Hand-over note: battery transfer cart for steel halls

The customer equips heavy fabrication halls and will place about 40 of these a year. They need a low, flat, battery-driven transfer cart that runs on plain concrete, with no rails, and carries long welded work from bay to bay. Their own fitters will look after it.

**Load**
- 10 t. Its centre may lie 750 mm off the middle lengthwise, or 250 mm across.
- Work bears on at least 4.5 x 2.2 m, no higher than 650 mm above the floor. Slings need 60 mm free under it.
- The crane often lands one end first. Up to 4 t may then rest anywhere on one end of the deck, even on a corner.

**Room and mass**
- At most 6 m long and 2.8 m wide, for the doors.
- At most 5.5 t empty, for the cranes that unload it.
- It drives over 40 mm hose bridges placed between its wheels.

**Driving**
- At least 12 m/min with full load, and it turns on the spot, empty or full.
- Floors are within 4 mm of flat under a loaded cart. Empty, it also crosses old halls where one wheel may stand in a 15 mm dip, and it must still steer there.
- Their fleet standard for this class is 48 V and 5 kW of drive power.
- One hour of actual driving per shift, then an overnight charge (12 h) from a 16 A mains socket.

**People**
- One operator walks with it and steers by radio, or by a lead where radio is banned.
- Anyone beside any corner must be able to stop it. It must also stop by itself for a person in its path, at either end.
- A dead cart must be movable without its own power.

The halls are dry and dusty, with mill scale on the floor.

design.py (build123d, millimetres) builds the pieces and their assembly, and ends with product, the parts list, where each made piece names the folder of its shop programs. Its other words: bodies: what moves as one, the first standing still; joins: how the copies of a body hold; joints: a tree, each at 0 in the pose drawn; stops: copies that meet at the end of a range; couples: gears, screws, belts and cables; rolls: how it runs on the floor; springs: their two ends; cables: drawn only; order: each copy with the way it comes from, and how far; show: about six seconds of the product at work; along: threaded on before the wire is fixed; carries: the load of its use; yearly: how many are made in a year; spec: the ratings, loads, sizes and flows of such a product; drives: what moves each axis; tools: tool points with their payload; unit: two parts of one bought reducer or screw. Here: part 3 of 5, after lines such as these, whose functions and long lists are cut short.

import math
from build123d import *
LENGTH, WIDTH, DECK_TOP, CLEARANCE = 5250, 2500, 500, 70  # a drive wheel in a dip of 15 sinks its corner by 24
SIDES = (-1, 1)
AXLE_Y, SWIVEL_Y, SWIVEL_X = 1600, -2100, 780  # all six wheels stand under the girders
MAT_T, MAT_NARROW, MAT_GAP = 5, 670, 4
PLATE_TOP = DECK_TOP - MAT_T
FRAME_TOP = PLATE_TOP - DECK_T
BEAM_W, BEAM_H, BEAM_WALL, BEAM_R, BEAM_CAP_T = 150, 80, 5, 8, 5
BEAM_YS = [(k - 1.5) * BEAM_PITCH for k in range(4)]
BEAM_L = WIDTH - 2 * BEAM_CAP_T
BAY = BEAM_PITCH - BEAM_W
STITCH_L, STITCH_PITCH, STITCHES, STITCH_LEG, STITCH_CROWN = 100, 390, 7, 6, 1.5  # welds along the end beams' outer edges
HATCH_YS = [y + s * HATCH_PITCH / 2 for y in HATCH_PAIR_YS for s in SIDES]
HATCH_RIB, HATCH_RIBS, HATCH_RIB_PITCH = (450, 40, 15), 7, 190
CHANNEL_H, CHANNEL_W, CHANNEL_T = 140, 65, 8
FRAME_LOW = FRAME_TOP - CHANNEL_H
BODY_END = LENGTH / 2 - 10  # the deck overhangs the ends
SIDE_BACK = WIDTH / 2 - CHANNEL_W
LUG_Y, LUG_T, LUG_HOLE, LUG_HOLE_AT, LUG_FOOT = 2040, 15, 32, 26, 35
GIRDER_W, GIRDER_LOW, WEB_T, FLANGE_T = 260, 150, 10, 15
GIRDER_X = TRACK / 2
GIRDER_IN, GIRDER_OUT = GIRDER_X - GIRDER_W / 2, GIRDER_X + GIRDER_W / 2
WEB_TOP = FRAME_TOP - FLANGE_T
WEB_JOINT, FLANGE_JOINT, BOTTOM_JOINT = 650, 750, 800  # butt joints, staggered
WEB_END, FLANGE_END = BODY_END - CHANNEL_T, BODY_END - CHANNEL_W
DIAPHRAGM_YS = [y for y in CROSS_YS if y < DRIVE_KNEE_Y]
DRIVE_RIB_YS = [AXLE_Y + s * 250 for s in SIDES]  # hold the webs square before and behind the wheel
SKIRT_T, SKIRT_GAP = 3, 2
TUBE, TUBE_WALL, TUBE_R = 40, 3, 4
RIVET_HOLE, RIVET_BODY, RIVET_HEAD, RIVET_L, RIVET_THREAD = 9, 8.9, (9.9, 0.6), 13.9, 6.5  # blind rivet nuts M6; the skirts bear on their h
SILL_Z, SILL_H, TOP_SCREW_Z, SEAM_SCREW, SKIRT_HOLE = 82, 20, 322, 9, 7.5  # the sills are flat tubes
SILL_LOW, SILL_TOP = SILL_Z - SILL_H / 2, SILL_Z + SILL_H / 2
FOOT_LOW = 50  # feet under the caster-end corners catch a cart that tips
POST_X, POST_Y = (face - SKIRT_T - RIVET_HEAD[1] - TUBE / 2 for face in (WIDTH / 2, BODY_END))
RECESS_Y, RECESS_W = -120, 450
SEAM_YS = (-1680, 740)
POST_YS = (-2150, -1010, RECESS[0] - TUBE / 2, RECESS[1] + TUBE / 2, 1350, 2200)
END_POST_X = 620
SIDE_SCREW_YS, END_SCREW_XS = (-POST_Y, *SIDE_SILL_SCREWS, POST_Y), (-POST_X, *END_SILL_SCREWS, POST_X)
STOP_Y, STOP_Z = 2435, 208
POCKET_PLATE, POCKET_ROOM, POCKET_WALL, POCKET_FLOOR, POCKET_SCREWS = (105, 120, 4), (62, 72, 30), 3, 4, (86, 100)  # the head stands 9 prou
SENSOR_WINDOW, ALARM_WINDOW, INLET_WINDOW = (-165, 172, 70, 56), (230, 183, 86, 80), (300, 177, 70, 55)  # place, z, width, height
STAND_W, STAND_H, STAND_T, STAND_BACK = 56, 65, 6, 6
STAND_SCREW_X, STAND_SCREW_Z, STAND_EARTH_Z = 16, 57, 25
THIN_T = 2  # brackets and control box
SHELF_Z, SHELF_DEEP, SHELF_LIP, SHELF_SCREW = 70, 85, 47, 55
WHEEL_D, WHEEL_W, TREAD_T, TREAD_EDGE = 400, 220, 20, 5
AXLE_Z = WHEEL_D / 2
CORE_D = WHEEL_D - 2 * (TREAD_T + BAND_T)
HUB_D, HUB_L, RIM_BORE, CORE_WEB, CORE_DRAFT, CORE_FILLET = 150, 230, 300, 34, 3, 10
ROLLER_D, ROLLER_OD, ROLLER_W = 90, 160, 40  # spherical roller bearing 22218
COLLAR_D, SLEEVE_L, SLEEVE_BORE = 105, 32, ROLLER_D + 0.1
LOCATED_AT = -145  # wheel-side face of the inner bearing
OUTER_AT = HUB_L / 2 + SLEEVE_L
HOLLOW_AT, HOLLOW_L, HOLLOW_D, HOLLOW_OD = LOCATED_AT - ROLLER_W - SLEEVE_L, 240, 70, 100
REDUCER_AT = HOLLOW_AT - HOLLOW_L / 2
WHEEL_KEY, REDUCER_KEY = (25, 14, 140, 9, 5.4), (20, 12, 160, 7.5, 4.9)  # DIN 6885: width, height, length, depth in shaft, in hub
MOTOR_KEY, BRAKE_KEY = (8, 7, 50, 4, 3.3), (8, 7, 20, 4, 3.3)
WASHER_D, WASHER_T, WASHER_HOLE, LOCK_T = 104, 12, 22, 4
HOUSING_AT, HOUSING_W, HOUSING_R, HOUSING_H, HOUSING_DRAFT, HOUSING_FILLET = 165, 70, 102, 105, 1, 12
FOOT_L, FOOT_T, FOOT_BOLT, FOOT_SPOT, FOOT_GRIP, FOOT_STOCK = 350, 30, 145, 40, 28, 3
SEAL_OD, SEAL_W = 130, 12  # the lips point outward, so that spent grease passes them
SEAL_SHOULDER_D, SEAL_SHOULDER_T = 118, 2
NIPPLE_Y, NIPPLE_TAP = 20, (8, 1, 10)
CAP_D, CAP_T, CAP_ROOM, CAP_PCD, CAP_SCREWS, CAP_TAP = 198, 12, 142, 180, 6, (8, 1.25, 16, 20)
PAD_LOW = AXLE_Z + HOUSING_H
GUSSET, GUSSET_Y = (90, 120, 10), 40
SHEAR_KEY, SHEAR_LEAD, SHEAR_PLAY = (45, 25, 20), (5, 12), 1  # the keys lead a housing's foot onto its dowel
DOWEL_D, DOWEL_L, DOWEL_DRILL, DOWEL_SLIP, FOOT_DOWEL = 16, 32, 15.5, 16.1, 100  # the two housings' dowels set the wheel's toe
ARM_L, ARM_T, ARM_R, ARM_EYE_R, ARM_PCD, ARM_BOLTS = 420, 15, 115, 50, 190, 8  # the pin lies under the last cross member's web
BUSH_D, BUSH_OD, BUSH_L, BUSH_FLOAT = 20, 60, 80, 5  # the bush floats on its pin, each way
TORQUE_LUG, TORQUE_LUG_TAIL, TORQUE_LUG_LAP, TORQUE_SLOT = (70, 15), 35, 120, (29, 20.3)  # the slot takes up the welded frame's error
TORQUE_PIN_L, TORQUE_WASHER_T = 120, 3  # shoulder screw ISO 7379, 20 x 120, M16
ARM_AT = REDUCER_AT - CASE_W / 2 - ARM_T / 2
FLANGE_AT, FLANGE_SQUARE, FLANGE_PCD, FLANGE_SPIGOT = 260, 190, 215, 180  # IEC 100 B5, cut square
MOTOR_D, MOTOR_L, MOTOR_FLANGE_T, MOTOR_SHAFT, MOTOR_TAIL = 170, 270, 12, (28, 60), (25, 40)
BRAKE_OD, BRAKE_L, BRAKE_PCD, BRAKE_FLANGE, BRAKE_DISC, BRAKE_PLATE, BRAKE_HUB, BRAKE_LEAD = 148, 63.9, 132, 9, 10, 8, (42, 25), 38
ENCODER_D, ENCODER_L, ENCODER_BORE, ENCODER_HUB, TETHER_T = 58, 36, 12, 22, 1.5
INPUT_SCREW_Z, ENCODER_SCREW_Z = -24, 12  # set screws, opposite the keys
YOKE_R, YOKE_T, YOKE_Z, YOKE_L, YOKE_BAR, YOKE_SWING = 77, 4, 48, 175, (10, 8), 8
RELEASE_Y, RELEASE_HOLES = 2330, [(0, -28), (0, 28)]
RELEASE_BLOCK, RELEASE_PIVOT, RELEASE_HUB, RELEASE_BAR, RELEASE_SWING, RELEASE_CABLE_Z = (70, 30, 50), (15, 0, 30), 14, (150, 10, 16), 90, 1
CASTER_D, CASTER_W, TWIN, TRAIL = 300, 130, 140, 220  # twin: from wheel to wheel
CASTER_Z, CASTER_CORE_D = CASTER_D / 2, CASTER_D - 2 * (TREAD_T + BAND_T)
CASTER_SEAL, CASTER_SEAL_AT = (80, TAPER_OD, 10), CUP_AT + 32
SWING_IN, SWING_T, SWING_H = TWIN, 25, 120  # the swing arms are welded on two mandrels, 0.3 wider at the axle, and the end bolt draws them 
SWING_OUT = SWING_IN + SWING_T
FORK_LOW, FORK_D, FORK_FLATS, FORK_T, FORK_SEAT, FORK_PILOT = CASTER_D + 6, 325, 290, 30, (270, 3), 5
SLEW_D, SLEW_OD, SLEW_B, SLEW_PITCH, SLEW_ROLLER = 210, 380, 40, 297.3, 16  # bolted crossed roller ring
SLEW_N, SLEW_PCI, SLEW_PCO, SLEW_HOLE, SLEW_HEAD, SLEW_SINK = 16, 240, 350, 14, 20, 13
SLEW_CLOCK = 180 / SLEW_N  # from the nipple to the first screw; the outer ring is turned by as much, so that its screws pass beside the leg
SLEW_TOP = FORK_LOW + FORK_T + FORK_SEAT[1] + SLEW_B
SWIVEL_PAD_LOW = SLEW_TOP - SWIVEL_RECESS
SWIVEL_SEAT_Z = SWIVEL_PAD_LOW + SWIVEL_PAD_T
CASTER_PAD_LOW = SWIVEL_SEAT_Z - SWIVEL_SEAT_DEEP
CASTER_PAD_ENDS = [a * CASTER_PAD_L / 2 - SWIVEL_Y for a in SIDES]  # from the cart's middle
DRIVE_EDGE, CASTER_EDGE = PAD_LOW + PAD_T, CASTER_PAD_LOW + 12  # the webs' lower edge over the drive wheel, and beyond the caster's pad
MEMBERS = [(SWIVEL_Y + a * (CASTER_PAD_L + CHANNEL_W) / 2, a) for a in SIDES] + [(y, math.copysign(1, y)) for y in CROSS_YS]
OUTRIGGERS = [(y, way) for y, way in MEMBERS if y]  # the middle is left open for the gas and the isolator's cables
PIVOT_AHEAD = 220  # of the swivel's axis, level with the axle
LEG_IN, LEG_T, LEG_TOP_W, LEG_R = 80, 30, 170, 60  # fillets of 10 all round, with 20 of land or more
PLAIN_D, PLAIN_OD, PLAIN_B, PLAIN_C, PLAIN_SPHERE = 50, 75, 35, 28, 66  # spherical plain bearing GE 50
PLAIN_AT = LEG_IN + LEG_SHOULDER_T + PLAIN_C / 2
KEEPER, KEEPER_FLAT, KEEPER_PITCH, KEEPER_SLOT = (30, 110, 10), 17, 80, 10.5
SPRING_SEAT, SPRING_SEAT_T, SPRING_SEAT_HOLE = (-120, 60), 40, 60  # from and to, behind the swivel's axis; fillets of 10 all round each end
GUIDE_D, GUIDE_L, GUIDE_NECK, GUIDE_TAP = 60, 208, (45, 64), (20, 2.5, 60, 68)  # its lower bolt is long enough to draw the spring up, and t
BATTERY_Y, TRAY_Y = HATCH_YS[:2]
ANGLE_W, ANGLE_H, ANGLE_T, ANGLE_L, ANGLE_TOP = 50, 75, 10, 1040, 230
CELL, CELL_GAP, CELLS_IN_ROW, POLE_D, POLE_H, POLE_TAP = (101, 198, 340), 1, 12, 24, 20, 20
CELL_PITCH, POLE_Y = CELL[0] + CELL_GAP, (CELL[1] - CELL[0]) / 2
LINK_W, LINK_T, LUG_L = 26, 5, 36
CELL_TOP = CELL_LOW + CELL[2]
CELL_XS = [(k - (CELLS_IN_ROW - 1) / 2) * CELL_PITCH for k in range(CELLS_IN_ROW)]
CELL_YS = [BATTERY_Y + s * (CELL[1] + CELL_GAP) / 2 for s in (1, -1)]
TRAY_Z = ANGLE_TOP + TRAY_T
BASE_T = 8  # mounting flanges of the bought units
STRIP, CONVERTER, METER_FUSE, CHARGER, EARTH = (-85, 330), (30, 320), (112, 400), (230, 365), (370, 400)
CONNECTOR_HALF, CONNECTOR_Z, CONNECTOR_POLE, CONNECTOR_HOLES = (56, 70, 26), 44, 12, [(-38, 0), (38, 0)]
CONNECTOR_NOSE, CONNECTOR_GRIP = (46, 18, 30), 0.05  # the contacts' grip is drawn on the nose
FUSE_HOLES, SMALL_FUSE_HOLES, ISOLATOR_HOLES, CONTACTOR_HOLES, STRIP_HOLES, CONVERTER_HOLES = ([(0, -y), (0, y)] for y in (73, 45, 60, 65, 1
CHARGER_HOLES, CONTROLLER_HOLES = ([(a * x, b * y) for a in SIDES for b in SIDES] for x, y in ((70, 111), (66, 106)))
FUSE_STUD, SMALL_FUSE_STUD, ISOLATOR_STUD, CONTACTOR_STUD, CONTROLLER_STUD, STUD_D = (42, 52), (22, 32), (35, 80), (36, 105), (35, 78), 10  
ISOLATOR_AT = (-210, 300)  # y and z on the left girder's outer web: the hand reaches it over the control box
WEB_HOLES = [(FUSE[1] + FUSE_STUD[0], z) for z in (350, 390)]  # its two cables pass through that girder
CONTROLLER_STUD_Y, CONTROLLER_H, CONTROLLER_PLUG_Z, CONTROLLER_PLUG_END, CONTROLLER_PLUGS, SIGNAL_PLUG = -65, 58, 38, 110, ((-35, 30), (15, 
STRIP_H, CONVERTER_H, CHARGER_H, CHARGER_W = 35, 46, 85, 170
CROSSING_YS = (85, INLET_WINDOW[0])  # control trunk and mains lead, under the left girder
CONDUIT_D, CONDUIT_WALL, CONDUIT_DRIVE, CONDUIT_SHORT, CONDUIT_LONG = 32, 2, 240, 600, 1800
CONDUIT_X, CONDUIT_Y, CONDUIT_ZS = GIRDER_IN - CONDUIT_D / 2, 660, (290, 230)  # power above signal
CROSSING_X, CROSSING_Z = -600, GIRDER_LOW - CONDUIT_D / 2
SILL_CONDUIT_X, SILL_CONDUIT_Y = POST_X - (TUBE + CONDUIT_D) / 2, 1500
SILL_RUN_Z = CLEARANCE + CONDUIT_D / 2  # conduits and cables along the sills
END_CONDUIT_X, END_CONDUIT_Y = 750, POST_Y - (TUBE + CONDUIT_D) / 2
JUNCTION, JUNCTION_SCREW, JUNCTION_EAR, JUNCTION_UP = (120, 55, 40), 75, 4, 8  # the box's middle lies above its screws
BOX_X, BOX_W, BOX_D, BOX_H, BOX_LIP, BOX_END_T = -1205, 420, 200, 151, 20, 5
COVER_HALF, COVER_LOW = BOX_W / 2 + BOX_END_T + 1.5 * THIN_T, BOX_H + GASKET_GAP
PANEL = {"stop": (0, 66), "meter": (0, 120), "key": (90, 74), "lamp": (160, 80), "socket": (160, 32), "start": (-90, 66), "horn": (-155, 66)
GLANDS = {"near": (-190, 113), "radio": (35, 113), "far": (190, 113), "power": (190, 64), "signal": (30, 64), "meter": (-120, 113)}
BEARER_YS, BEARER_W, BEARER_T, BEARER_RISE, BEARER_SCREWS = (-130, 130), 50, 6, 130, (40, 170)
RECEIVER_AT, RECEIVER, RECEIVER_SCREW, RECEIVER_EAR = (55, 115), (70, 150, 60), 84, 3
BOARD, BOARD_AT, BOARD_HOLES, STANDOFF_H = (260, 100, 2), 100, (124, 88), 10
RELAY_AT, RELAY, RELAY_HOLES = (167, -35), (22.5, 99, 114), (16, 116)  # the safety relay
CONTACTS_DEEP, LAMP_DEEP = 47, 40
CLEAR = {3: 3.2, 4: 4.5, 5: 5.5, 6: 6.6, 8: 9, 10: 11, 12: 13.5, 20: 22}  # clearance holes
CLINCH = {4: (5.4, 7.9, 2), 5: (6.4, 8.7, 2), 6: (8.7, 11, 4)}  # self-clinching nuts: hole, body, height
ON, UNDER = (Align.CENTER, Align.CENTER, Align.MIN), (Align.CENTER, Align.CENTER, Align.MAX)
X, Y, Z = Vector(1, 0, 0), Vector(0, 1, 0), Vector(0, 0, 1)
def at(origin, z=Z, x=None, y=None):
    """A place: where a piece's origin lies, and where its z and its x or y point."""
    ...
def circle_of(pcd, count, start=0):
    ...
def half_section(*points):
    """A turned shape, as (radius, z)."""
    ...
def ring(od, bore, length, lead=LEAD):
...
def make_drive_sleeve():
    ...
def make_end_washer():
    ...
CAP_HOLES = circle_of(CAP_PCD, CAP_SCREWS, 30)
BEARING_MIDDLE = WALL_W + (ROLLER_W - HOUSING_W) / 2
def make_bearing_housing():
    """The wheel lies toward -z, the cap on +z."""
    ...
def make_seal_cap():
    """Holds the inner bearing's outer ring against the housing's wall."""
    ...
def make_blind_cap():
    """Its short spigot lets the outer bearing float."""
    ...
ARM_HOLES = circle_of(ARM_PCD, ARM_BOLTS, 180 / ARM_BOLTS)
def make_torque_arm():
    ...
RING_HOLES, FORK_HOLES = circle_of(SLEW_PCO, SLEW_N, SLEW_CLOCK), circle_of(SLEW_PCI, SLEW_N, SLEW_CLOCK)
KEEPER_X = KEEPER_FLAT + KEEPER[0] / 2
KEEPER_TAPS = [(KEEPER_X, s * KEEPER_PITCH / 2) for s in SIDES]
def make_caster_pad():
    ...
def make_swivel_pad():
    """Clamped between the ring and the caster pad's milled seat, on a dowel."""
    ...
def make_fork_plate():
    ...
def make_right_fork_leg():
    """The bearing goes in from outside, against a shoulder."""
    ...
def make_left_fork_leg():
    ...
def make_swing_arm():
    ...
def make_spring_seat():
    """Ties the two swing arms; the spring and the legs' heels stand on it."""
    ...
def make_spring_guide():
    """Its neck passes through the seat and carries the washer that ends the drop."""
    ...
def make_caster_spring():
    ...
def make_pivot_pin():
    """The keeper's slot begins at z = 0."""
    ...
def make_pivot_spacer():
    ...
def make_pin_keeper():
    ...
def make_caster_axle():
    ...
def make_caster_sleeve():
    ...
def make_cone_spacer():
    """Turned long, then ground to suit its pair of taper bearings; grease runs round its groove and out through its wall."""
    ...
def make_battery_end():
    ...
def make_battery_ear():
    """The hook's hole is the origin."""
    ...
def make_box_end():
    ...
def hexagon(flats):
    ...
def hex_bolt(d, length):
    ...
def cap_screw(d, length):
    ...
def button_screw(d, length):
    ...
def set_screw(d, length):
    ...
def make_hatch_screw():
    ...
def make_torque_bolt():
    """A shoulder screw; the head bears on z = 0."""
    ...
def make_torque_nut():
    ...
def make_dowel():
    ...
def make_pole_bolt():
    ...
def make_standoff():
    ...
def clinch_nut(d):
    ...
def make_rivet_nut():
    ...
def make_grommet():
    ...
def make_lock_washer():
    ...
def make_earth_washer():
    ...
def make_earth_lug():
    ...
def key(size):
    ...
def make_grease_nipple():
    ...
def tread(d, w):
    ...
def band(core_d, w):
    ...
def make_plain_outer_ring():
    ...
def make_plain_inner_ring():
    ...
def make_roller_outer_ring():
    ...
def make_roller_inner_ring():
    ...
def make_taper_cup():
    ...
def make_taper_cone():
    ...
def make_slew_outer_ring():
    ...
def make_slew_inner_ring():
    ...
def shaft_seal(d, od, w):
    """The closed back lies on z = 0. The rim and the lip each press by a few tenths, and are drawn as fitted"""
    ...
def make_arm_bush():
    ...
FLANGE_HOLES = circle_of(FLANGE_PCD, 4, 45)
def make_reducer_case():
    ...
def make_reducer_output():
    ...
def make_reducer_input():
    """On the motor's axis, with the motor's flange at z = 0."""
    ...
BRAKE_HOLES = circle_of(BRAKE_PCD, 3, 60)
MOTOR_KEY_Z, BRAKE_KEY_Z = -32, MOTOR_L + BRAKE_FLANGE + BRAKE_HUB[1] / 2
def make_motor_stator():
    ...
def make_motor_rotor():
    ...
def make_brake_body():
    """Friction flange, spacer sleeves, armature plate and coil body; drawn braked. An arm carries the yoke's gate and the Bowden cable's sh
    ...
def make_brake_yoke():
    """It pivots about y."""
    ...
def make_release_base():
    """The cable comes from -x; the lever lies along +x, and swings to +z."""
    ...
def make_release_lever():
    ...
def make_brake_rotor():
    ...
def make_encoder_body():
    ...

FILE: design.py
def make_encoder_hub():
    with BuildPart() as hub:
        with Locations((0, 0, 0.5)):
            add(ring(ENCODER_HUB, ENCODER_BORE, ENCODER_L - 5, 0.5))
        with Locations(at((0, 0, ENCODER_SCREW_Z), -X)):
            Cylinder(3 / 2, ENCODER_HUB, align=ON, mode=Mode.SUBTRACT)
    return hub.part


# ================================================================ bought: electrics
def make_cell():
    with BuildPart() as cell:
        Box(*CELL, align=ON)
        fillet(cell.edges().filter_by(Axis.Z), 5)
        with Locations(*[(0, s * POLE_Y, CELL[2] + POLE_H) for s in SIDES]):
            Cylinder(POLE_D / 2, POLE_H, align=UNDER)
            Cylinder(10 / 2, POLE_TAP, align=UNDER, mode=Mode.SUBTRACT)
        with Locations((0, 0, CELL[2])):
            Cylinder(16, 10, align=ON)  # valve
    return cell.part


def make_cell_link():
    with BuildPart() as link:
        with BuildSketch():
            SlotCenterToCenter(CELL_PITCH, LINK_W)
        extrude(amount=LINK_T)
        with GridLocations(CELL_PITCH, 0, 2, 1):
            Hole(CLEAR[10] / 2)
    return link.part


def make_battery_lug():
    with BuildPart() as lug:
        with BuildSketch():
            Circle(LINK_W / 2)
            Rectangle(LUG_L / 2 + 2, 14, align=(Align.MAX, Align.CENTER))
        extrude(amount=LINK_T)
        with Locations(at((-LUG_L, 0, LINK_T / 2), X)):
            Cylinder(8, LUG_L / 2, align=ON)
        Hole(CLEAR[10] / 2)
    return lug.part


def on_base(base, holes, blocks, studs=(), fins=0):
    """A unit on a mounting flange. blocks: (w, l, from, to); studs: (x, y, d, top); fins: grooves along the last block."""
    with BuildPart() as unit:
        Box(*base, BASE_T, align=ON)
        for w, l, low, high in blocks:
            with BuildSketch(Plane.XY.offset(low)):
                RectangleRounded(w, l, 4)
            extrude(amount=high - low)
        if fins:
            with Locations((0, 0, high)):
                with GridLocations(w / (fins + 1), 0, fins, 1):
                    Box(w / (fins + 1) / 2, 0.45 * l, 16, mode=Mode.SUBTRACT)
        for x, y, d, top in studs:
            with Locations((x, y, 0)):
                Cylinder(d / 2, top, align=ON)
        with Locations(*holes):
            Hole(CLEAR[6] / 2)
    return unit.part


def stud_pair(stud):
    return [(0, s * stud[0], STUD_D, stud[1]) for s in SIDES]


def make_main_fuse():
    return on_base((42, 170), FUSE_HOLES, [(40, 124, BASE_T, 32), (22, 56, 32, 42)], stud_pair(FUSE_STUD))


SMALL_STUDS = [(0, s * SMALL_FUSE_STUD[0], 5, SMALL_FUSE_STUD[1]) for s in SIDES]


def make_control_fuse():
    return on_base((32, 110), SMALL_FUSE_HOLES, [(30, 66, BASE_T, 20), (16, 28, 20, 28)], SMALL_STUDS)


def make_precharge_resistor():
    return on_base((32, 110), SMALL_FUSE_HOLES, [(28, 70, BASE_T, 22)], SMALL_STUDS, 3)


def make_battery_socket():
    w, length, h = CONNECTOR_HALF
    with BuildPart() as socket:
        add(on_base((96, 40), CONNECTOR_HOLES, [(w - 10, 36, BASE_T, CONNECTOR_Z - h / 2), (w, length, CONNECTOR_Z - h / 2, CONNECTOR_Z + h / 2)]))
        with Locations(at((0, -length / 2, CONNECTOR_Z), Y)):
            Box(*CONNECTOR_NOSE, align=ON, mode=Mode.SUBTRACT)
    return socket.part


def make_battery_plug():
    """A push fit, gripped by the sprung contacts; it pulls out toward -y, by its handle."""
    w, length, h = CONNECTOR_HALF
    with BuildPart() as plug:
        with BuildSketch(Plane.XY.offset(CONNECTOR_Z - h / 2)):
            with Locations((0, -length)):
                RectangleRounded(w, length, 4)
        extrude(amount=h)
        with BuildSketch(Plane.XZ.offset(length)):
            with Locations((0, CONNECTOR_Z + h / 2 + 20)):
                RectangleRounded(w + 40, 44, 12)
                RectangleRounded(w + 24, 28, 6, mode=Mode.SUBTRACT)
        extrude(amount=12)
        with Locations(at((0, -length / 2, CONNECTOR_Z), Y)):
            Box(*(Vector(CONNECTOR_NOSE) + Vector(CONNECTOR_GRIP, CONNECTOR_GRIP)), align=ON)
    return plug.part


def make_safety_relay():
    with BuildPart() as relay:
        Box(RELAY_HOLES[0] + 8, RELAY_HOLES[1] + 8, BOARD[2], align=ON)  # foot for screw mounting
        Box(*RELAY, align=ON)
        with GridLocations(*RELAY_HOLES, 2, 2):
            Hole(CLEAR[3] / 2)
    return relay.part


def make_isolator():
    return on_base((72, 140), ISOLATOR_HOLES, [(70, 96, BASE_T, 60)], [*stud_pair(ISOLATOR_STUD), (0, 0, 36, 95)])


def make_contactor():
    return on_base((66, 150), CONTACTOR_HOLES, [(60, 70, BASE_T, 55), (56, 104, 55, 85)], stud_pair(CONTACTOR_STUD))


def make_terminal_strip():
    return on_base((44, 230), STRIP_HOLES, [(40, 190, BASE_T, STRIP_H)])


def make_converter():
    return on_base((100, 200), CONVERTER_HOLES, [(98, 160, BASE_T, CONVERTER_H)], fins=7)


def make_charger():
    return on_base((CHARGER_W + 2, 240), CHARGER_HOLES, [(CHARGER_W, 200, BASE_T, CHARGER_H)], fins=11)


def make_motor_controller():
    studs = [(s * CONTROLLER_STUD[0], CONTROLLER_STUD_Y, STUD_D, CONTROLLER_STUD[1]) for s in SIDES]
    with BuildPart() as unit:
        add(on_base((150, 230), CONTROLLER_HOLES, [(140, 190, BASE_T, CONTROLLER_H)], [*studs, (*SIGNAL_PLUG[:2], 18, CONTROLLER_H + SIGNAL_PLUG[2])], 9))
        for x, d in CONTROLLER_PLUGS:  # motor and encoder
            with Locations(at((x, CONTROLLER_PLUG_END, CONTROLLER_PLUG_Z), Y)):
                Cylinder(d / 2, 20, align=UNDER)
    return unit.part


def make_junction_box():
    w, deep, h = JUNCTION
    with BuildPart() as box:
        with BuildSketch():
            RectangleRounded(2 * JUNCTION_SCREW + 20, h - 16, 5)
        extrude(amount=JUNCTION_EAR)
        with BuildSketch():
            with Locations((0, JUNCTION_UP)):
                RectangleRounded(w, h, 4)
        extrude(amount=deep)
        with GridLocations(2 * JUNCTION_SCREW, 0, 2, 1):
            Hole(CLEAR[6] / 2)
    return box.part


def make_receiver():
    w, l, h = RECEIVER
    with BuildPart() as box:
        Box(*RECEIVER, align=ON)
        fillet(box.edges().group_by(Axis.Z)[-1] + box.edges().filter_by(Axis.Z), 8)
        Box(24, 2 * RECEIVER_SCREW + 16, RECEIVER_EAR, align=ON)
        with GridLocations(0, 2 * RECEIVER_SCREW, 1, 2):
            Hole(CLEAR[4] / 2)
        with Locations(at((w / 3, 0, 0.6 * h), -Y)):
            Cylinder(4, l, align=ON)  # aerial
    return box.part


# Devices on a bracket: x points inward from the skirt, z = 0 is the shelf.
DEVICE_FRONT, DEVICE_BACK, DEVICE_CABLE_Z, DEVICE_TAP = 8, 80, 20, 10
DEVICE_TAPS = [(SHELF_SCREW, s * STAND_SCREW_X) for s in SIDES]


def device(front, w, h):
    with BuildPart() as body:
        with Locations(((front + DEVICE_BACK) / 2, 0, 0)):
            Box(DEVICE_BACK - front, w, h, align=ON)
        fillet(body.edges().filter_by(Axis.Z), 4)
        with Locations(*DEVICE_TAPS):
            Cylinder(4 / 2, DEVICE_TAP, align=ON, mode=Mode.SUBTRACT)
    return body.part


def make_obstacle_sensor():
    return device(DEVICE_FRONT + 4, 54, 40)


def make_sensor_lens():
    with BuildPart() as lens:
        with Locations(at((DEVICE_FRONT + 4, 0, 20), -X)):
            Cylinder(10, 5, align=ON)
        fillet(lens.edges().group_by(Axis.X)[0], 3)
    return lens.part


ALARM_FRONT, LENS_Z, LENS_NECK = 42, 30, (44, 8)


def make_alarm():
    with BuildPart() as alarm:
        add(device(ALARM_FRONT, 76, 64))
        with Locations(at((ALARM_FRONT, 0, LENS_Z), X)):
            Cylinder(LENS_NECK[0] / 2, LENS_NECK[1] + 1, align=ON, mode=Mode.SUBTRACT)
    return alarm.part


def make_alarm_lens():
    with BuildPart() as lens:
        with Locations(at((ALARM_FRONT, 0, LENS_Z), -X)):
            Cylinder(26, ALARM_FRONT - DEVICE_FRONT, align=ON)
            Cylinder(LENS_NECK[0] / 2, LENS_NECK[1], align=UNDER)  # screws into the body
        fillet(lens.edges().group_by(Axis.X)[0], 10)
    return lens.part


def make_charging_inlet():
    with BuildPart() as inlet:
        add(device(DEVICE_FRONT, 50, 38))
        with Locations(at((DEVICE_FRONT + 18, 0, 19), -X)):
            Box(31, 23, 18, align=ON, mode=Mode.SUBTRACT)  # IEC 60320 C20
            with Locations((-6.5, -4), (6.5, -4), (0, 4)):
                Box(5, 2, 14, align=ON)
    return inlet.part


# Panel devices with an M22 barrel: the panel's front is z = 0.
BARREL_D, BARREL_L = 22, 13


def panel_body(bezel, high, deep=BARREL_L):
    with BuildPart() as body:
        Cylinder(bezel / 2, high, align=ON)
        fillet(body.edges().group_by(Axis.Z)[-1], 1.2)
        Cylinder(BARREL_D / 2, deep, align=UNDER)
    return body.part


def make_stop_body():
    return panel_body(29.5, 11)


def make_stop_head():
    with BuildPart() as head:
        with Locations((0, 0, 20)):
            Cylinder(40 / 2, 19, align=ON)
        fillet(head.edges().group_by(Axis.Z)[-1], 9)
        with Locations((0, 0, 11)):
            Cylinder(9, 9, align=ON)
    return head.part


def make_key_switch():
    with BuildPart() as switch:
        add(panel_body(30, 9))
        Cylinder(9.5, 11, align=ON)
        Box(2, 8, 24, align=ON)
        with BuildSketch(Plane.YZ):
            with Locations((0, 32)):
                RectangleRounded(24, 20, 7)
        extrude(amount=1, both=True)
    return switch.part


def make_push_button():
    with BuildPart() as button:
        add(panel_body(29.5, 11))
        Cylinder(11.25, 13, align=ON)
    return button.part


def make_power_lamp():
    return panel_body(29, 12, LAMP_DEEP)


def make_charge_meter():
    with BuildPart() as meter:
        with BuildSketch():
            RectangleRounded(48, 36, 4)
        extrude(amount=14)
        with Locations((0, 0, 14)):
            Box(38, 22, 2, mode=Mode.SUBTRACT)
        Cylinder(BARREL_D / 2, LAMP_DEEP, align=UNDER)
    return meter.part


def make_pendant_socket():
    with BuildPart() as socket:
        add(panel_body(32, 5, LAMP_DEEP))
        Cylinder(12, 18, align=ON)
        with Locations((0, 0, 8)):
            Cylinder(10, 10, align=ON, mode=Mode.SUBTRACT)
            with Locations(*circle_of(14, 9), *circle_of(5, 3)):
                Cylinder(0.5, 8, align=ON)
    return socket.part


def make_pendant_cap():
    """Bridges both stop loops while no pendant is plugged in."""
    with BuildPart() as piece:
        with Locations((0, 0, 8)):
            Cylinder(14, 13, align=ON)
            fillet(piece.edges().group_by(Axis.Z)[-1], 1.2)
            Cylinder(12, 10, align=ON, mode=Mode.SUBTRACT)
    return piece.part


def make_panel_nut():
    with BuildPart() as nut:
        with BuildSketch(Plane.XY.offset(-THIN_T)):
            Circle(29 / 2)
            with PolarLocations(29 / 2, 12):
                Circle(1.4, mode=Mode.SUBTRACT)
            Circle(BARREL_D / 2, mode=Mode.SUBTRACT)
        extrude(amount=-6)
    return nut.part


def make_contacts():
    with BuildPart() as block:
        with Locations((0, 0, -BARREL_L)):
            Box(29.5, 29.5, 6, align=UNDER)
            with GridLocations(10, 0, 2, 1):
                Box(9.7, 38, CONTACTS_DEEP - BARREL_L, align=UNDER)
    return block.part


GLAND_H = 27


def make_gland():
    with BuildPart() as gland:
        extrude(hexagon(25), 6.5)
        revolve(half_section((0, -8), (10, -8), (10, 0), (12, 0), (12, 20), (8, GLAND_H), (0, GLAND_H)), Axis.Z)
        Hole(13 / 2)
    return gland.part


def make_gland_nut():
    with BuildPart() as nut:
        extrude(Plane.XY.offset(-THIN_T) * hexagon(26), -6)
        Hole(20 / 2)
    return nut.part


# ================================================================ places
def on_axle(s, u, way=1):
    """On the drive axle of side s, u outward from the wheel's middle."""
    return at((s * (GIRDER_X + u), AXLE_Y, AXLE_Z), s * way * X, Y)


def on_motor(s, back=0):
    return at((s * (GIRDER_X + REDUCER_AT), AXLE_Y - FLANGE_AT - back, AXLE_Z), -Y, s * X)


def on_release(s):
    return at((s * GIRDER_X, RELEASE_Y, DRIVE_EDGE), -Z, s * X)


def on_swivel(s, z, way=1):
    return at((s * SWIVEL_X, SWIVEL_Y, z), way * Z, -s * X)


def on_ring(s, z, way=1):
    """On the swivel's axis."""
    return on_swivel(s, z, way) * Rot(0, 0, way * SLEW_CLOCK)


def on_pivot(s, u, way=1):
    return at((s * SWIVEL_X + u, SWIVEL_Y - PIVOT_AHEAD, CASTER_Z), way * X, Y)


def on_caster(s, u, way=1):
    return at((s * SWIVEL_X + u, SWIVEL_Y + TRAIL, CASTER_Z), way * X, Y)


def housing(s, a):
    """a is -1 for the inner housing, 1 for the outer."""
    return at((s * (GIRDER_X + a * HOUSING_AT), AXLE_Y, AXLE_Z), s * a * X, y=Z)


def cap(s, a):
    return housing(s, a) * Pos(0, 0, HOUSING_W / 2)


def cross_place(x, y, e):
    return at((x, y - e * CHANNEL_W / 2, CHANNEL_Z), e * X, y=e * Y)


CHANNEL_Z = FRAME_LOW + CHANNEL_H / 2
PAIRS = [(s, a) for s in SIDES for a in SIDES]
WEB_XS = [s * GIRDER_X + a * (GIRDER_W - WEB_T) / 2 for s, a in PAIRS]
SKIRT_PLACES = [at((s * (WIDTH - SKIRT_T) / 2 - SKIRT_T / 2, 0, 0), X, Y) for s in SIDES]
COVER_PLACES = [at((0, e * (BODY_END - SKIRT_T), 0), e * Y, -e * X) for e in SIDES]
POCKETS = [at((s * WIDTH / 2, e * STOP_Y, STOP_Z), s * X, Y) for s, e in PAIRS]

WINDOWS = [at((-e * w[0], e * (BODY_END - SKIRT_T), SILL_TOP), Z, -e * Y) for w in (SENSOR_WINDOW, ALARM_WINDOW) for e in SIDES]
WINDOWS.append(at((SKIRT_T - WIDTH / 2, INLET_WINDOW[0], SILL_TOP)))
SHELVES = [w * Pos(0, 0, SHELF_Z) for w in WINDOWS]
STANDS = [w * at((STAND_BACK, 0, STAND_H / 2), X, Y) for w in WINDOWS]
EARTHS = [Pos(*EARTH, TRAY_Z), STANDS[4] * Pos(*STAND_EARTH, STAND_T)]
ISOLATOR = at((-GIRDER_OUT, *ISOLATOR_AT), -X, y=Y)
JUNCTIONS = [at((0, e * (POST_Y - TUBE / 2 - RIVET_HEAD[1]), SILL_Z), -e * Y, y=Z) for e in SIDES]
TUBES = {  # places, and the seats of each one's rivet nuts
    "Corner post": ([at((s * POST_X, e * POST_Y, SILL_LOW), Z, s * X if s == e else e * Y) for s, e in PAIRS], CORNER_SEATS),
    "Post": ([at((s * POST_X, y, SILL_TOP), Z, s * X) for s in SIDES for y in POST_YS] + [at((a * END_POST_X, e * POST_Y, SILL_TOP), Z, e * Y) for e, a in PAIRS], POST_SEATS),
    "Seam post": ([at((s * POST_X, y, SILL_TOP), Z, s * X) for s in SIDES for y in SEAM_YS] + [at((0, e * POST_Y, SILL_TOP), Z, e * Y) for e in SIDES], SEAM_SEATS),
    "Side sill": ([at((s * POST_X, 0, SILL_Z), Y, s * X) for s in SIDES], SIDE_SILL_SEATS),
    "End sill": ([at((0, e * POST_Y, SILL_Z), X, e * Y) for e in SIDES], END_SILL_SEATS)}
RIVET_NUTS = [(name, k, p * at(mouth, out)) for name, (places, seats) in TUBES.items() for k, p in enumerate(places) for mouth, out in seats]  # host, its copy, place
POCKET_CORNERS = [(a * POCKET_SCREWS[0] / 2, b * POCKET_SCREWS[1] / 2) for a, b in PAIRS]
TWINS = [(s, s * a * TWIN / 2) for s, a in PAIRS]  # each caster's inner wheel, then its outer
BOX = Pos(BOX_X, RECESS_Y, SILL_TOP)
BOARD_PLACE = BOX * at((BOARD_AT, 0, STANDOFF_H), Z, Y)
ON_COVER = BOX * Pos(0, 0, COVER_LOW + THIN_T)
FRONT = {name: BOX * at((0, y, z), -X) for name, (y, z) in PANEL.items()}
REAR = {name: BOX * at((BOX_D, y, z), X) for name, (y, z) in GLANDS.items()}
STOPS = [p * Pos(0, 0, POCKET_PLATE[2] - POCKET_ROOM[2]) for p in POCKETS] + [FRONT["stop"]]
STOP_NUTS = [p * Pos(0, 0, THIN_T - POCKET_FLOOR) for p in STOPS[:4]] + STOPS[4:]
BUTTONS = [FRONT["start"], FRONT["horn"]]
LUG_US = [ARM_AT + a * ((BUSH_L + TORQUE_LUG[1]) / 2 + BUSH_FLOAT) for a in SIDES]
TORQUE_HEAD_AT = LUG_US[0] - TORQUE_LUG[1] / 2
KEEPERS = [on_pivot(s, SWING_OUT) for s in SIDES]
GUIDE_ENDS = [on_swivel(s, FORK_LOW - GUIDE_L, -1) for s in SIDES]
GUIDE_BOLTS = [p for s, end in zip(SIDES, GUIDE_ENDS) for p in (on_swivel(s, SLEW_TOP - SLEW_B + FORK_PILOT), end * Pos(0, 0, WASHER_T))]  # upper, lower
STITCH_XS = [(k - (STITCHES - 1) / 2) * STITCH_PITCH for k in range(STITCHES)]
HATCH_RIB_XS = [(k - (HATCH_RIBS - 1) / 2) * HATCH_RIB_PITCH for k in range(HATCH_RIBS)]
BEARING_US = (LOCATED_AT - ROLLER_W / 2, OUTER_AT + ROLLER_W / 2)
AXLE_ENDS = [p for s in SIDES for p in (on_axle(s, HOLLOW_AT - HOLLOW_L, -1), on_axle(s, OUTER_AT + ROLLER_W))] + [on_caster(s, -SWING_OUT, -1) for s in SIDES]
DRIVE_CONDUITS = [at((s * CONDUIT_X, CONDUIT_Y, z), Y) for s in SIDES for z in CONDUIT_ZS]
SHORT_CONDUITS = ([at((CROSSING_X - CONDUIT_SHORT / 2, y, CROSSING_Z), X) for y in CROSSING_YS]
                  + [at((a * END_CONDUIT_X - CONDUIT_SHORT / 2, e * END_CONDUIT_Y, SILL_RUN_Z), X) for e, a in PAIRS])
LONG_CONDUITS = [at((-SILL_CONDUIT_X, e * SILL_CONDUIT_Y - CONDUIT_LONG / 2, SILL_RUN_Z), Y) for e in SIDES]
CONDUITS = (("Drive conduit", DRIVE_CONDUITS, CONDUIT_DRIVE), ("Short conduit", SHORT_CONDUITS, CONDUIT_SHORT), ("Long conduit", LONG_CONDUITS, CONDUIT_LONG))
GROMMETS = [(name, k, p * mouth) for name, places, length in CONDUITS for k, p in enumerate(places) for mouth in (at((0, 0, 0), -Z), Pos(0, 0, length))]
GROMMETS += [("Cable web", k, at((a * GIRDER_W / 2 - GIRDER_X, y, z), a * X)) for k, a in enumerate(SIDES) for y, z in WEB_HOLES]
POLE_TOP = CELL_TOP + POLE_H
END_POLES = [(CELL_XS[0], y + s * POLE_Y, POLE_TOP) for y, s in zip(CELL_YS, SIDES)]  # plus, minus
LINKS = [Pos(x + CELL_PITCH / 2, y + s * POLE_Y * (1 if n % 2 else -1), POLE_TOP) for y, s in zip(CELL_YS, SIDES) for n, x in enumerate(CELL_XS[:-1])]
LINKS.append(at((CELL_XS[-1], BATTERY_Y, POLE_TOP), Z, Y))
SKIRT_SCREWS = ([at((s * WIDTH / 2, y, z), s * X) for s in SIDES for y in SIDE_SCREW_YS for z in (SILL_Z, TOP_SCREW_Z)]
                + [at((x, e * BODY_END, z), e * Y) for e in SIDES for x in END_SCREW_XS for z in (SILL_Z, TOP_SCREW_Z)])

if __name__ == "__main__":
    middle_web, drive_web, caster_web, diaphragm = make_middle_web(), make_drive_web(), make_caster_web(), make_diaphragm()
    cable_web, drive_rib, nose_flange, caster_pad = make_cable_web(), make_drive_rib(), make_nose_flange(), make_caster_pad()
    middle_flange, end_flange, bottom_flange, drive_knee, caster_knee = make_middle_flange(), make_end_flange(), make_bottom_flange(), make_drive_knee(), make_caster_knee()
    drive_pad, gusset, shear_key, swivel_pad, torque_lug, lifting_lug = make_drive_pad(), make_gusset(), make_shear_key(), make_swivel_pad(), make_torque_lug(), make_lifting_lug()
    drive_flange, tail_flange, gas_duct, drive_deck_plate, hatch, hatch_rib = make_drive_flange(), make_tail_flange(), make_gas_duct(), make_drive_deck_plate(), make_hatch(), make_hatch_rib()
    stitch, drive_conduit, battery_ear, box_end, end_channel = make_stitch(), make_drive_conduit(), make_battery_ear(), make_box_end(), make_end_channel()
    cross_member, outrigger, support_angle = make_cross_member(), make_outrigger(), make_support_angle()
    deck_plate, load_beam, beam_cap, narrow_mat, wide_mat = make_deck_plate(), make_load_beam(), make_beam_cap(), make_narrow_mat(), make_wide_mat()
    corner_post, post, seam_post, side_sill, end_sill = make_corner_post(), make_post(), make_seam_post(), make_side_sill(), make_end_sill()
    corner_foot, foot_stub, side_lip, end_lip, tow_pad = make_corner_foot(), make_foot_stub(), make_side_lip(), make_end_lip(), make_tow_pad()
    short_conduit, long_conduit, stand, bracket, bearer = make_short_conduit(), make_long_conduit(), make_stand(), make_bracket(), make_bearer()
    caster_skirt, drive_skirt, sensor_cover, alarm_cover, stop_pocket = make_caster_skirt(), make_drive_skirt(), make_sensor_cover(), make_alarm_cover(), make_stop_pocket()
    drive_core, drive_axle, drive_sleeve, end_washer = make_drive_core(), make_drive_axle(), make_drive_sleeve(), make_end_washer()
    bearing_housing, seal_cap, blind_cap, torque_arm, battery_end = make_bearing_housing(), make_seal_cap(), make_blind_cap(), make_torque_arm(), make_battery_end()
    fork_plate, left_leg, right_leg, caster_core = make_fork_plate(), make_left_fork_leg(), make_right_fork_leg(), make_caster_core()
    swing_arm, spring_seat, spring_guide, caster_spring = make_swing_arm(), make_spring_seat(), make_spring_guide(), make_caster_spring()
    pivot_pin, pivot_spacer, pin_keeper, plain_outer, plain_inner = make_pivot_pin(), make_pivot_spacer(), make_pin_keeper(), make_plain_outer_ring(), make_plain_inner_ring()
    drive_tread, drive_band, caster_tread, caster_band = tread(WHEEL_D, WHEEL_W), band(CORE_D, WHEEL_W), tread(CASTER_D, CASTER_W), band(CASTER_CORE_D, CASTER_W)
    caster_axle, caster_sleeve, cone_spacer = make_caster_axle(), make_caster_sleeve(), make_cone_spacer()
    roller_outer, roller_inner, taper_cup, taper_cone = make_roller_outer_ring(), make_roller_inner_ring(), make_taper_cup(), make_taper_cone()
    slew_outer, slew_inner, drive_seal, caster_seal = make_slew_outer_ring(), make_slew_inner_ring(), shaft_seal(COLLAR_D, SEAL_OD, SEAL_W), shaft_seal(*CASTER_SEAL)
    reducer_case, reducer_output, reducer_input, stator, rotor = make_reducer_case(), make_reducer_output(), make_reducer_input(), make_motor_stator(), make_motor_rotor()
    brake_body, brake_rotor, encoder_body, encoder_hub, arm_bush = make_brake_body(), make_brake_rotor(), make_encoder_body(), make_encoder_hub(), make_arm_bush()
    brake_yoke, release_base, release_lever, main_fuse, small_fuse = make_brake_yoke(), make_release_base(), make_release_lever(), make_main_fuse(), make_control_fuse()
    wheel_key, reducer_key, motor_key, brake_key, nipple = key(WHEEL_KEY), key(REDUCER_KEY), key(MOTOR_KEY), key(BRAKE_KEY), make_grease_nipple()
    cell, controller, junction_box, gland, gland_nut = make_cell(), make_motor_controller(), make_junction_box(), make_gland(), make_gland_nut()
    sensor, sensor_lens, alarm, alarm_lens, standoff = make_obstacle_sensor(), make_sensor_lens(), make_alarm(), make_alarm_lens(), make_standoff()
    stop_body, stop_head, push_button, panel_nut, contacts = make_stop_body(), make_stop_head(), make_push_button(), make_panel_nut(), make_contacts()
    m20x40, m20x50, m20x70, m12x30, m10x20, m8x25 = (hex_bolt(*size) for size in ((20, 40), (20, 50), (20, 70), (12, 30), (10, 20), (8, 25)))
    m12x65, m12x45, m6x80, m6x16 = (cap_screw(*size) for size in ((12, 65), (12, 45), (6, 80), (6, 16)))
    torque_bolt, torque_washer, torque_nut = make_torque_bolt(), ring(30, 17, TORQUE_WASHER_T, 0), make_torque_nut()
    hatch_screw, pole_bolt, dowel = make_hatch_screw(), make_pole_bolt(), make_dowel()
    cell_link, battery_lug, input_screw, encoder_screw = make_cell_link(), make_battery_lug(), set_screw(6, 10), set_screw(3, 4)
    lock_washer, earth_washer, earth_lug, rivet_nut, grommet = make_lock_washer(), make_earth_washer(), make_earth_lug(), make_rivet_nut(), make_grommet()
    clinch4, clinch5, clinch6 = (clinch_nut(d) for d in CLINCH)
    m6x20, m6x10, m5x12, m5x10, m5x8, m4x10, m4x8, m3x6 = (button_screw(*size) for size in ((6, 20), (6, 10), (5, 12), (5, 10), (5, 8), (4, 10), (4, 8), (3, 6)))

    assembly = Compound(children=[
        *[at((s * GIRDER_X, 0, WEB_TOP), Z, s * X) * middle_flange for s in SIDES],  # Middle flange
        *[Pos(s * GIRDER_X, -FLANGE_Y, WEB_TOP) * end_flange for s in SIDES],  # End flange
        *[at((s * GIRDER_X, FLANGE_Y, FRAME_TOP if s < 0 else WEB_TOP), s * Z, s * X) * drive_flange for s in SIDES],  # Drive flange
        *[at((GIRDER_X, y, WEB_TOP - BEAM_H / 2), X, Y) * gas_duct for y in DUCT_YS],  # Gas duct
        *[at((x - WEB_T / 2, 0, WEB_MIDDLE), X, Y) * cable_web for x in WEB_XS[:2]],  # Cable web
        *[at((x - WEB_T / 2, 0, WEB_MIDDLE), X, Y) * middle_web for x in WEB_XS[2:]],  # Middle web
        *[at((x - WEB_T / 2, WEB_JOINT, GIRDER_LOW), X, Y) * drive_web for x in WEB_XS],  # Drive web
        *[at((x + WEB_T / 2, -WEB_JOINT, GIRDER_LOW), -X, -Y) * caster_web for x in WEB_XS],  # Caster web
        *[at((s * GIRDER_X, y + WEB_T / 2, GIRDER_LOW + FLANGE_T), -Y) * diaphragm for s in SIDES for y in DIAPHRAGM_YS],  # Diaphragm
        *[at((s * GIRDER_X, y + WEB_T / 2, DRIVE_EDGE + FLANGE_T), -Y) * drive_rib for s in SIDES for y in DRIVE_RIB_YS],  # Drive rib
        *[Pos(s * GIRDER_X, 0, GIRDER_LOW) * bottom_flange for s in SIDES],  # Bottom flange
        *[at((s * GIRDER_X, BOTTOM_JOINT, GIRDER_LOW), Z, Y) * drive_knee for s in SIDES],  # Drive knee
        *[at((s * GIRDER_X, -BOTTOM_JOINT, GIRDER_LOW), Z, -Y) * caster_knee for s in SIDES],  # Caster knee
        *[Pos(s * GIRDER_X, TAIL_Y, DRIVE_EDGE) * tail_flange for s in SIDES],  # Tail flange
        *[Pos(s * GIRDER_X, AXLE_Y, PAD_LOW) * drive_pad for s in SIDES],  # Drive pad
        *[at((s * GIRDER_X + a * GIRDER_W / 2, AXLE_Y + b * GUSSET_Y + a * GUSSET[2] / 2, DRIVE_EDGE), -a * Y, a * X) * gusset for s, a in PAIRS for b in SIDES],  # Gusset
        *[at((s * GIRDER_X + a * HOUSING_AT + b * SHEAR_KEY[2] / 2, AXLE_Y + b * (FOOT_L / 2 + SHEAR_PLAY), PAD_LOW), -b * X, b * Y) * shear_key for s, a in PAIRS for b in SIDES],  # Shear key
        *[Pos(s * SWIVEL_X, SWIVEL_Y, CASTER_PAD_LOW) * caster_pad for s in SIDES],  # Caster pad
        *[Pos(s * GIRDER_X, -(CASTER_PAD_ENDS[1] + WEB_END) / 2, CASTER_EDGE) * nose_flange for s in SIDES],  # Nose flange
        *[cross_place(0, *member) * cross_member for member in MEMBERS],  # Cross member
        *[cross_place(s * (GIRDER_OUT + SIDE_BACK) / 2, *member) * outrigger for s in SIDES for member in OUTRIGGERS],  # Outrigger
        *[at((0, e * BODY_END, CHANNEL_Z), X, y=-e * Y) * end_channel for e in SIDES],  # End channel
        *[at((0, e * (BODY_END - CHANNEL_T), CHANNEL_Z), -e * Y) * tow_pad for e in SIDES],  # Tow pad
        at((-SIDE_BACK, 0, CHANNEL_Z), Y, y=-X) * make_side_channel(),  # Side channel-1
        at((SIDE_BACK, 0, CHANNEL_Z), -Y, y=X) * make_vent_channel(),  # Vent channel-1
        *[at((s * (SIDE_BACK + CHANNEL_T), e * LUG_Y - LUG_T / 2, CHANNEL_Z), Y, s * X) * lifting_lug for s, e in PAIRS],  # Lifting lug
        *[at((s * (GIRDER_X + u) - TORQUE_LUG[1] / 2, AXLE_Y + ARM_L, AXLE_Z), X, Y) * torque_lug for s in SIDES for u in LUG_US],  # Torque lug
        *[at((s * GIRDER_IN, 0, ANGLE_TOP), -s * Y, -s * X) * support_angle for s in SIDES],  # Support angle
        *[at((0, 0, FRAME_TOP if s < 0 else PLATE_TOP), -s * Z, s * X) * deck_plate for s in SIDES],  # Deck plate
        *[at((0, 0, PLATE_TOP if s < 0 else FRAME_TOP), s * Z, s * X) * drive_deck_plate for s in SIDES],  # Drive deck plate
        *[Pos(0, y, FRAME_TOP) * hatch for y in HATCH_YS],  # Hatch
        *[at((x - HATCH_RIB[2] / 2, y, FRAME_TOP - HATCH_RIB[1] / 2), X, Y) * hatch_rib for y in HATCH_YS for x in HATCH_RIB_XS],  # Hatch rib
        *[Pos(x, middle + y, PLATE_TOP) * hatch_screw for middle in HATCH_YS for x, y in HATCH_SCREWS],  # Hatch screw
        *[at((0, y, PLATE_TOP + BEAM_H / 2), X, Y) * load_beam for y in BEAM_YS],  # Load beam
        *[at((s * BEAM_L / 2, y, PLATE_TOP + BEAM_H / 2), s * X, Y) * beam_cap for y in BEAM_YS for s in SIDES],  # Beam cap
        *[at((x, e * LENGTH / 2, PLATE_TOP), -e * X, -e * Y) * stitch for e in SIDES for x in STITCH_XS],  # Stitch weld
        *[Pos(0, y + (BEAM_W + MAT_NARROW) / 2, PLATE_TOP) * narrow_mat for y in BEAM_YS[:3]],  # Narrow mat
        *[Pos(0, y + (BEAM_W + MAT_NARROW + BAY) / 2, PLATE_TOP) * wide_mat for y in BEAM_YS[:3]],  # Wide mat
        *[p * corner_post for p in TUBES["Corner post"][0]],  # Corner post
        *[p * post for p in TUBES["Post"][0]],  # Post
        *[p * seam_post for p in TUBES["Seam post"][0]],  # Seam post
        *[p * side_sill for p in TUBES["Side sill"][0]],  # Side sill
        *[p * end_sill for p in TUBES["End sill"][0]],  # End sill
        *[Pos(s * POST_X, -POST_Y, FOOT_LOW) * corner_foot for s in SIDES],  # Corner foot
        *[Pos(s * POST_X, -POST_Y, FRAME_LOW + CHANNEL_T) * foot_stub for s in SIDES],  # Foot stub
        *[at((s * POST_X, 0, SILL_LOW), -s * Y, s * X) * side_lip for s in SIDES],  # Side lip
        *[at((0, e * POST_Y, SILL_LOW), e * X, e * Y) * end_lip for e in SIDES],  # End lip
        *[p * rivet_nut for _, _, p in RIVET_NUTS],  # Rivet nut
        *[p * drive_conduit for p in DRIVE_CONDUITS],  # Drive conduit
        *[p * short_conduit for p in SHORT_CONDUITS],  # Short conduit
        *[p * long_conduit for p in LONG_CONDUITS],  # Long conduit
        *[p * grommet for _, _, p in GROMMETS],  # Grommet
        *[p * stand for p in STANDS[:4]],  # Stand
        STANDS[4] * make_inlet_stand(),  # Inlet stand-1
        *[Pos(TUBE / 2 - POST_X, RECESS_Y + y, SILL_TOP) * bearer for y in BEARER_YS],  # Bearer

        *[p * caster_skirt for p in SKIRT_PLACES],  # Caster skirt
        *[p * drive_skirt for p in SKIRT_PLACES],  # Drive skirt
        SKIRT_PLACES[0] * make_vent_skirt(),  # Vent skirt-1
        SKIRT_PLACES[0] * make_inlet_skirt(),  # Inlet skirt-1
        SKIRT_PLACES[1] * make_long_skirt(),  # Long skirt-1
        *[p * sensor_cover for p in COVER_PLACES],  # Sensor cover
        *[p * alarm_cover for p in COVER_PLACES],  # Alarm cover
        *[p * m6x20 for p in SKIRT_SCREWS],  # Skirt screw
        *[p * stop_pocket for p in POCKETS],  # Stop pocket
        *[p * Pos(x, y, POCKET_PLATE[2]) * m5x10 for p in POCKETS for x, y in POCKET_CORNERS],  # Pocket screw
        *[p * at((x, y, -SKIRT_T), -Z) * clinch5 for p in POCKETS for x, y in POCKET_CORNERS],  # Pocket nut
        *[p * stop_body for p in STOPS],  # Stop body
        *[p * stop_head for p in STOPS],  # Stop head
        *[p * panel_nut for p in STOP_NUTS],  # Stop nut
        *[p * contacts for p in STOPS],  # Stop contacts
        *[w * bracket for w in WINDOWS[:2]],  # Sensor bracket
        *[w * bracket for w in WINDOWS[2:4]],  # Alarm bracket
        WINDOWS[4] * bracket,  # Inlet bracket-1
        *[w * at((STAND_BACK - THIN_T, a * STAND_SCREW_X, STAND_SCREW_Z), -X) * m5x8 for w in WINDOWS for a in SIDES],  # Bracket screw
        *[p * at((x, y, -THIN_T), -Z) * m4x10 for p in SHELVES for x, y in DEVICE_TAPS],  # Device screw
        *[p * sensor for p in SHELVES[:2]],  # Obstacle sensor
        *[p * sensor_lens for p in SHELVES[:2]],  # Sensor lens
        *[p * alarm for p in SHELVES[2:4]],  # Alarm
        *[p * alarm_lens for p in SHELVES[2:4]],  # Alarm lens
        SHELVES[4] * make_charging_inlet(),  # Charging inlet-1
        *[p * junction_box for p in JUNCTIONS],  # Junction box
        *[p * Pos(a * JUNCTION_SCREW, 0, JUNCTION_EAR) * m6x20 for p in JUNCTIONS for a in SIDES],  # Junction screw

        *[on_axle(s, 0) * drive_axle for s in SIDES],  # Drive axle
        *[on_axle(s, 0) * drive_core for s in SIDES],  # Drive core
        *[on_axle(s, 0) * drive_tread for s in SIDES],  # Drive tread
        *[on_axle(s, 0) * drive_band for s in SIDES],  # Drive band
        *[on_axle(s, 0) * at((KEYWAYS[0][1], 0, 0), X, Z) * wheel_key for s in SIDES],  # Wheel key
        *[on_axle(s, REDUCER_AT) * at((KEYWAYS[1][1], 0, 0), X, Z) * reducer_key for s in SIDES],  # Reducer key
        *[on_axle(s, u) * drive_sleeve for s in SIDES for u in (HOLLOW_AT, HUB_L / 2)],  # Drive sleeve
        *[on_axle(s, u) * roller_outer for s in SIDES for u in BEARING_US],  # Roller bearing outer ring
        *[on_axle(s, u) * roller_inner for s in SIDES for u in BEARING_US],  # Roller bearing inner ring
        *[housing(s, a) * bearing_housing for s, a in PAIRS],  # Bearing housing
        *[housing(s, a) * at((0, 0, SEAL_SHOULDER_T + SEAL_W - HOUSING_W / 2), -Z) * drive_seal for s, a in PAIRS],  # Housing seal
        *[housing(s, a) * at((FOOT_DOWEL, HOUSING_H - DOWEL_L / 2, 0), Y) * dowel for s, a in PAIRS],  # Housing dowel
        *[housing(s, a) * at((HOUSING_R + 1, NIPPLE_Y, BEARING_MIDDLE), X) * nipple for s, a in PAIRS],  # Housing nipple
        *[housing(s, a) * at((b * FOOT_BOLT, HOUSING_H - FOOT_GRIP, 0), -Y) * m20x50 for s, a in PAIRS for b in SIDES],  # Foot bolt
        *[cap(s, -1) * seal_cap for s in SIDES],  # Seal cap
        *[cap(s, -1) * Pos(0, 0, CAP_T - SEAL_SHOULDER_T - SEAL_W) * drive_seal for s in SIDES],  # Cap seal
        *[cap(s, 1) * blind_cap for s in SIDES],  # Blind cap
        *[cap(s, a) * Pos(x, y, CAP_T) * m8x25 for s, a in PAIRS for x, y in CAP_HOLES],  # Cap bolt
        *[p * end_washer for p in AXLE_ENDS],  # End washer
        *[p * Pos(0, 0, WASHER_T) * lock_washer for p in AXLE_ENDS],  # Lock washer
        *[p * Pos(0, 0, WASHER_T + LOCK_T) * m20x40 for p in AXLE_ENDS],  # End bolt
        *[on_axle(s, REDUCER_AT) * reducer_case for s in SIDES],  # Reducer case
        *[on_axle(s, REDUCER_AT) * reducer_output for s in SIDES],  # Reducer output
        *[on_motor(s) * reducer_input for s in SIDES],  # Reducer input
        *[on_axle(s, ARM_AT - ARM_T / 2) * torque_arm for s in SIDES],  # Torque arm
        *[on_axle(s, ARM_AT - ARM_T / 2, -1) * Pos(x, y) * m12x30 for s in SIDES for x, y in ARM_HOLES],  # Arm bolt
        *[on_axle(s, ARM_AT) * Pos(ARM_L, 0) * arm_bush for s in SIDES],  # Arm bush
        *[on_axle(s, TORQUE_HEAD_AT, -1) * Pos(ARM_L, 0) * torque_bolt for s in SIDES],  # Torque bolt
        *[on_axle(s, TORQUE_HEAD_AT + TORQUE_PIN_L) * Pos(ARM_L, 0) * torque_washer for s in SIDES],  # Torque washer
        *[on_axle(s, TORQUE_HEAD_AT + TORQUE_PIN_L + TORQUE_WASHER_T) * Pos(ARM_L, 0) * torque_nut for s in SIDES],  # Torque nut
        *[on_motor(s) * stator for s in SIDES],  # Motor stator
        *[on_motor(s) * rotor for s in SIDES],  # Motor rotor
        *[on_motor(s, MOTOR_KEY_Z) * at((MOTOR_SHAFT[0] / 2 - MOTOR_KEY[3], 0, 0), X, Z) * motor_key for s in SIDES],  # Motor key
        *[on_motor(s, BRAKE_KEY_Z) * at((MOTOR_TAIL[0] / 2 - BRAKE_KEY[3], 0, 0), X, Z) * brake_key for s in SIDES],  # Brake key
        *[on_motor(s, MOTOR_FLANGE_T) * Pos(x, y) * m12x30 for s in SIDES for x, y in FLANGE_HOLES],  # Motor bolt
        *[on_motor(s, MOTOR_L) * brake_body for s in SIDES],  # Brake body
        *[on_motor(s, MOTOR_L) * brake_rotor for s in SIDES],  # Brake rotor

        *[on_motor(s, MOTOR_L + YOKE_Z) * brake_yoke for s in SIDES],  # Brake yoke
        *[on_motor(s, MOTOR_L + BRAKE_L) * encoder_body for s in SIDES],  # Encoder body
        *[on_motor(s, MOTOR_L + BRAKE_L) * encoder_hub for s in SIDES],  # Encoder hub
        *[on_motor(s, MOTOR_L + BRAKE_L) * at((-ENCODER_BORE / 2 - 4, 0, ENCODER_SCREW_Z), -X) * encoder_screw for s in SIDES],  # Encoder set screw
        *[on_motor(s) * at((-MOTOR_SHAFT[0] / 2 - 10, 0, INPUT_SCREW_Z), -X) * input_screw for s in SIDES],  # Input set screw
        *[on_motor(s, MOTOR_L + BRAKE_L + TETHER_T) * Pos(x, y) * m6x80 for s in SIDES for x, y in BRAKE_HOLES],  # Brake screw
        *[on_release(s) * release_base for s in SIDES],  # Release base
        *[on_release(s) * Pos(*RELEASE_PIVOT) * release_lever for s in SIDES],  # Release lever
        *[on_release(s) * Pos(x, y, BASE_T) * m6x16 for s in SIDES for x, y in RELEASE_HOLES],  # Release screw

        *[on_swivel(s, SWIVEL_SEAT_Z - DOWEL_L / 2) * dowel for s in SIDES],  # Pad dowel
        *[on_ring(s, SWIVEL_PAD_LOW) * swivel_pad for s in SIDES],  # Swivel pad
        *[on_ring(s, SLEW_TOP, -1) * slew_outer for s in SIDES],  # Swivel outer ring
        *[on_swivel(s, SLEW_TOP - SLEW_B) * slew_inner for s in SIDES],  # Swivel inner ring
        *[on_ring(s, SLEW_TOP - SLEW_B / 2) * at((SLEW_OD / 2, 0, 0), X) * nipple for s in SIDES],  # Swivel nipple
        *[on_ring(s, SLEW_TOP - SLEW_B + SLEW_SINK, -1) * Pos(x, y) * m12x65 for s in SIDES for x, y in RING_HOLES],  # Ring screw
        *[on_swivel(s, FORK_LOW) * fork_plate for s in SIDES],  # Fork plate
        *[on_swivel(s, SLEW_TOP - SLEW_SINK) * Pos(x, y) * m12x45 for s in SIDES for x, y in FORK_HOLES],  # Fork screw
        *[on_pivot(s, -LEG_IN) * left_leg for s in SIDES],  # Left fork leg
        *[on_pivot(s, LEG_IN) * right_leg for s in SIDES],  # Right fork leg
        *[on_pivot(s, a * PLAIN_AT) * plain_outer for s, a in PAIRS],  # Pivot bearing outer ring
        *[on_pivot(s, a * PLAIN_AT) * plain_inner for s, a in PAIRS],  # Pivot bearing inner ring
        *[on_pivot(s, a * (PLAIN_AT + PLAIN_B / 2), a) * pivot_spacer for s, a in PAIRS],  # Pivot spacer
        *[p * pivot_pin for p in KEEPERS],  # Pivot pin
        *[p * Pos(KEEPER_X, 0) * pin_keeper for p in KEEPERS],  # Pin keeper
        *[p * Pos(x, y, KEEPER[2]) * m12x30 for p in KEEPERS for x, y in KEEPER_TAPS],  # Keeper bolt
        *[on_pivot(s, a * (SWING_IN + SWING_T / 2) - SWING_T / 2) * swing_arm for s, a in PAIRS],  # Swing arm
        *[Pos(s * SWIVEL_X, SWIVEL_Y, CASTER_Z - SPRING_SEAT_T) * spring_seat for s in SIDES],  # Spring seat
        *[on_swivel(s, CASTER_Z) * caster_spring for s in SIDES],  # Caster spring
        *[on_swivel(s, FORK_LOW - GUIDE_L) * spring_guide for s in SIDES],  # Spring guide
        *[p * end_washer for p in GUIDE_ENDS],  # End washer
        *[p * lock_washer for p in GUIDE_BOLTS],  # Lock washer
        *[p * Pos(0, 0, LOCK_T) * m20x70 for p in GUIDE_BOLTS],  # Guide bolt
